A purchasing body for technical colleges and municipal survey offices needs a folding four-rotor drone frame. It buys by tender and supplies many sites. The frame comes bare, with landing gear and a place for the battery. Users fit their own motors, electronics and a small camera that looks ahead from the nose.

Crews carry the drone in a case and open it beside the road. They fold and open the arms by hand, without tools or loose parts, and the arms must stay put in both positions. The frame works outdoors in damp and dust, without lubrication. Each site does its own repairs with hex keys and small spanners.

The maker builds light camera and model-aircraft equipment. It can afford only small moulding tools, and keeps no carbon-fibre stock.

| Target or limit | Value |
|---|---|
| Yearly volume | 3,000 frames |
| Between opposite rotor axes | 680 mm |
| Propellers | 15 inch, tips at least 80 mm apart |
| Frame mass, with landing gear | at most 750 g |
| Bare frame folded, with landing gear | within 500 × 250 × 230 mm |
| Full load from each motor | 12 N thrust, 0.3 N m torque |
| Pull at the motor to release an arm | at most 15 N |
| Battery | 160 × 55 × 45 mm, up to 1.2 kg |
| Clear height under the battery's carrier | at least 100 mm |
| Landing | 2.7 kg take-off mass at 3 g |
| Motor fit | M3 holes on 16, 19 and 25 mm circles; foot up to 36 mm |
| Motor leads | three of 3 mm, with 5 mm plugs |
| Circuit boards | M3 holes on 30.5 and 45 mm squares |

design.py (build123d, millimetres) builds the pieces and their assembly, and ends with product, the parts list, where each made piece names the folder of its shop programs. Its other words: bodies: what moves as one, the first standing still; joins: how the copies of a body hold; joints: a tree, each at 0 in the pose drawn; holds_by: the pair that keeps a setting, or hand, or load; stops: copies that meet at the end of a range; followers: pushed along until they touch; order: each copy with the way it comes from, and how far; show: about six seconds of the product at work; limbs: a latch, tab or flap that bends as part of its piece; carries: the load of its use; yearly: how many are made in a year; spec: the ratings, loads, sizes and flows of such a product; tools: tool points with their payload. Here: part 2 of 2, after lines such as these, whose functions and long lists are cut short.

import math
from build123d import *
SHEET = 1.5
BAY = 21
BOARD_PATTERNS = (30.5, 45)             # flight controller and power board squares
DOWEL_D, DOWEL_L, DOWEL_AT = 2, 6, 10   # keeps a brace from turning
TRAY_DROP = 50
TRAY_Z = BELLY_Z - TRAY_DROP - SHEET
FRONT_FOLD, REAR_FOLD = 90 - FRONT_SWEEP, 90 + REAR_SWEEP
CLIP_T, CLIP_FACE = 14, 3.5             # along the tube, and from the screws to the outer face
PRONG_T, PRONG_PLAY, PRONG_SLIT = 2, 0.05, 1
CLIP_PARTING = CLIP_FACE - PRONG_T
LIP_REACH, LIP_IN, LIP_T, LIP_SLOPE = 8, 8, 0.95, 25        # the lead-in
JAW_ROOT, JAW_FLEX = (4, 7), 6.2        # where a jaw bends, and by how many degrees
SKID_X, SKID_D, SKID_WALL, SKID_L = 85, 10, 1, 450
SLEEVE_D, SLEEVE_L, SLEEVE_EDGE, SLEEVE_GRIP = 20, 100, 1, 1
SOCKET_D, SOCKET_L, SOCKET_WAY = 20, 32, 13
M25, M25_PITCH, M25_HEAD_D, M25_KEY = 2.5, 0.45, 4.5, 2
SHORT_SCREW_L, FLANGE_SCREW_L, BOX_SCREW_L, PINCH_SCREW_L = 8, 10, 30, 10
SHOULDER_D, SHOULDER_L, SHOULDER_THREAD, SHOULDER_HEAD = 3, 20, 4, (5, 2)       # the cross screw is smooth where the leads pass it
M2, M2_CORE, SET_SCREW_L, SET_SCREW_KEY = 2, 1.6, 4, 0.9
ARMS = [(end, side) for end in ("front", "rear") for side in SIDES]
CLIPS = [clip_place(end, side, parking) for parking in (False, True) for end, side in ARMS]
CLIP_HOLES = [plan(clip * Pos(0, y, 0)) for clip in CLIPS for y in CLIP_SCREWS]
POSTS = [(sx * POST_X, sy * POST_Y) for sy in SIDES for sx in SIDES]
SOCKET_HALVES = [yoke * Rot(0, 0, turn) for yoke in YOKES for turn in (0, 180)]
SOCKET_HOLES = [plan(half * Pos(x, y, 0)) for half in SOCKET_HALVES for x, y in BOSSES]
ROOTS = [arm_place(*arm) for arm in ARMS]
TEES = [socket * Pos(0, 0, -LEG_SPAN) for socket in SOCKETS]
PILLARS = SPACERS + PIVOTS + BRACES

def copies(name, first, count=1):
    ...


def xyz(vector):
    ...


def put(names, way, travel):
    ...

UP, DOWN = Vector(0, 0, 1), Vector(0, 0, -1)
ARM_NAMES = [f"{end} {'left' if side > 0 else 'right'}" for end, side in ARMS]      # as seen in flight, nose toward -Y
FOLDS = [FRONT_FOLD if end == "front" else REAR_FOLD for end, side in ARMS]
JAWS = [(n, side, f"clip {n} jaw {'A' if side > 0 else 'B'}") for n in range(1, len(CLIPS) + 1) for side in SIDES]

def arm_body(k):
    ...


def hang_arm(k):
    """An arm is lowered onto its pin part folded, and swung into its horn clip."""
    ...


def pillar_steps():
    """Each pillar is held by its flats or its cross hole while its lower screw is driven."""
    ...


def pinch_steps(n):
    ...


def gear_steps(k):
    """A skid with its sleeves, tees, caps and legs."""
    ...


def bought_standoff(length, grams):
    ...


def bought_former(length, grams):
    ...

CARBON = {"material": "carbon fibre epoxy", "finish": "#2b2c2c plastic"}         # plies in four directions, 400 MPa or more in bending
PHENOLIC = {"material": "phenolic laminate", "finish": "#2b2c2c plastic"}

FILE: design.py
FILLED_NYLON = {"material": "PA6-GF30", "finish": "#262628 plastic"}
ACETAL = {"material": "acetal (POM)", "finish": "#262628 plastic"}          # a black, UV-stabilised grade
ANODISED = {"material": "aluminium 6061-T6", "finish": "black anodised"}
BLACK, BRIGHT = "blackened steel", "stainless steel"

# The frame is sold bare: motors, propellers, speed controllers, flight controller, battery and wiring are the builder's.
# Nylon spacers and screws for the boards are packed with it; they aren't modelled.
product = {
    "name": "Folding carbon quadcopter frame, 680 mm",
    "yearly": 3000,
    "pieces": {
        "Top plate": {"folder": "top_plate", **CARBON},
        "Bottom plate": {"folder": "bottom_plate", **CARBON},
        "Side plate": {"folder": "side_plate", **CARBON},
        "Tray": {"folder": "tray", **CARBON},
        "Motor plate": {"folder": "motor_plate", **CARBON},
        "Lower plate": {"folder": "lower_plate", **CARBON},
        "Arm tube": {"folder": "arm_tube", **PHENOLIC},
        "Leg": {"folder": "leg", **PHENOLIC},
        "Skid": {"folder": "skid", **PHENOLIC},
        "Spacer": bought_standoff(BAY, 0.9),
        "Pivot pin": {"folder": "pivot_pin", **ANODISED},
        "Nose brace": {"folder": "nose_brace", **ANODISED},
        "Tray post": bought_standoff(TRAY_DROP, 2.6),
        "Arm clip": {"folder": "arm_clip", **ACETAL},
        "Root block": {"folder": "root_block", **FILLED_NYLON},
        "Clamp half": {"folder": "clamp_half", **FILLED_NYLON},
        "Leg socket": {"folder": "leg_socket", **FILLED_NYLON},
        "Tee": {"folder": "tee", **FILLED_NYLON},
        "Sleeve": {"bought": f"ribbed foam landing skid sleeve {SLEEVE_D} x {SLEEVE_L}, for {SKID_D} mm tube", "material": "foam", "finish": "black foam", "grams": 3},
        "Skid cap": {"folder": "skid_cap", "material": "TPE", "finish": "black plastic"},
        # Post and set screws and the lower body screws carry a thread-locking patch, so that a pillar stays on the bottom plate
        "Body screw": {"bought": f"ISO7380 M3x{SHORT_SCREW_L}", "finish": BRIGHT},
        "Post screw": {"bought": f"ISO7380 M3x{SHORT_SCREW_L}", "finish": BRIGHT},
        "Tray screw": {"bought": f"ISO7380 M3x{SHORT_SCREW_L}", "finish": BRIGHT},
        "Brace dowel": {"bought": f"ISO2338 {DOWEL_D}x{DOWEL_L}", "finish": BRIGHT},
        "Clip screw": bought_former(SHORT_SCREW_L, 0.6),
        "Cross screw": {"bought": f"socket shoulder screw {SHOULDER_D} x {SHOULDER_L}, M2.5", "material": "stainless steel 304", "finish": BLACK, "grams": 1.5,
                        "threads": [{"male": True, "d": M25, "pitch": M25_PITCH, "from": [0, 0, -SHOULDER_L], "to": [0, 0, -SHOULDER_L - SHOULDER_THREAD]}]},
        "Cross nut": {"bought": "ISO10511 M2.5", "finish": BRIGHT},
        "Box screw": {"bought": f"ISO4762 M2.5x{BOX_SCREW_L}", "finish": BRIGHT},
        "Box nut": {"bought": "ISO10511 M2.5", "finish": BRIGHT},
        "Flange screw": bought_former(FLANGE_SCREW_L, 0.7),
        "Pinch screw": {"bought": f"ISO4762 M2.5x{PINCH_SCREW_L}", "finish": BLACK},
        "Pinch nut": {"bought": "ISO10511 M2.5", "finish": BLACK},
        "Set screw": {"bought": f"ISO4026 M2x{SET_SCREW_L}", "finish": BLACK},
    },
    "bodies": {"body": ["Bottom plate-1"], **{f"{name} arm": arm_body(k) for k, name in enumerate(ARM_NAMES)}},
    "joins": [
        *[[f"Root block-{n}", f"Arm tube-{n}", "glue"] for n in range(1, 5)],       # epoxy takes out the play; the cross screw locks it
        *[[f"Nose brace-{n}", f"Brace dowel-{n}", "press"] for n in (1, 2)],
        *[[fitting, f"Leg-{n}", "clamp"] for n in range(1, 5) for fitting in (*copies("Leg socket", 1 if n % 2 else 3, 2), f"Tee-{n}")],
        *[[f"{soft}-{n}", f"Skid-{(n + 1) // 2}", "press"] for n in range(1, 5) for soft in ("Sleeve", "Skid cap")],
    ],
    "joints": [
        {"name": f"{name} fold", "type": "hinge", "on": "body", "moves": f"{name} arm", "at": xyz(root.position), "axis": xyz(-root.z_axis.direction),
         "range": [0, fold], "holds_by": [f"clip {k + 1} jaw A", f"Arm tube-{k + 1}"]}
        for k, (name, root, fold) in enumerate(zip(ARM_NAMES, ROOTS, FOLDS))
    ],
    "stops": [
        {"joint": f"{name} fold", "at": at, "between": [f"Arm tube-{k + 1}", f"Arm clip-{k + first}"]}
        for k, (name, fold) in enumerate(zip(ARM_NAMES, FOLDS)) for at, first in ((0, 1), (fold, 5))
    ],
    "limbs": [
        {"name": name, "of": f"Arm clip-{n}", "box": [[-LIP_REACH, min(0, side * BAY), -CLIP_T], [JAW_ROOT[0], max(0, side * BAY), CLIP_PARTING - PRONG_SLIT / 2]],
         "at": xyz((CLIPS[n - 1] * Pos(0, JAW_ROOT[0], side * JAW_ROOT[1])).position), "axis": xyz(CLIPS[n - 1].x_axis.direction * -side), "range": [0, JAW_FLEX]}
        for n, side, name in JAWS
    ],
    "followers": [{"joint": name, "between": [name, f"Arm tube-{(n - 1) % 4 + 1}"], "toward": -1} for n, side, name in JAWS],
    "order": [
        {"put": ["Bottom plate-1"]},
        *pillar_steps(),
        put(copies("Arm clip", 1, len(CLIPS)), UP, 25),
        put(copies("Clip screw", 1, len(CLIP_HOLES)), DOWN, 12),
        put(copies("Leg socket", 1, len(SOCKET_HALVES)), DOWN, 10),
        put(copies("Flange screw", 1, len(SOCKET_HOLES)), UP, 15),
        *[step for n in range(1, len(POSTS) + 1) for step in (put([f"Tray post-{n}"], DOWN, 10), put([f"Post screw-{n}"], UP, 25))],
        put(copies("Side plate", 1, 2), UP, 25),
        *[step for k in range(len(ARMS)) for step in hang_arm(k)],
        put(["Top plate-1"], UP, 10),
        put(copies("Body screw", len(PILLARS) + 1, len(PILLARS)), UP, 12),
        put(copies("Clip screw", 17, 16), UP, 12),
        put(["Tray-1"], DOWN, 10),
        put(copies("Tray screw", 1, 4), DOWN, 12),
        *[step for k, name in enumerate(("left gear", "right gear"))
          for step in ({"group": name, "steps": gear_steps(k)}, put([f"@{name}"], -TEES[2 * k].z_axis.direction, SOCKET_L))],
        *[step for n in range(1, 9) for step in pinch_steps(n)],
    ],
    "show": [
        {"move": {f"{name} fold": REAR_FOLD for name in ARM_NAMES[2:]}, "seconds": 1.5},
        {"move": {f"{name} fold": FRONT_FOLD for name in ARM_NAMES[:2]}, "seconds": 1.5},
        {"move": {f"{name} fold": 0 for name in ARM_NAMES[:2]}, "seconds": 1.5},
        {"move": {f"{name} fold": 0 for name in ARM_NAMES[2:]}, "seconds": 1.5},
    ],
    "tools": [{"on": "Tray-1", "at": [0, 0, TRAY_Z + SHEET], "payload_kg": 1.2}],
    "carries": [{"on": ["Tray-1"], "newtons": 12}],
    "spec": {
        "mates": [["Bottom plate-1", f"holes {pitch}"] for pitch in BOARD_PATTERNS],
        "grams": 684,
        "loads": [
            *[{"on": f"Motor plate-{n}", "newtons": 12, "way": xyz(UP)} for n in range(1, 5)],      # full thrust
            *[{"on": f"Leg socket-{n}", "newtons": 40, "way": xyz(DOWN)} for n in (1, 3)],          # on each pair of legs: 2.7 kg landing at 3 g
        ],
    },
}
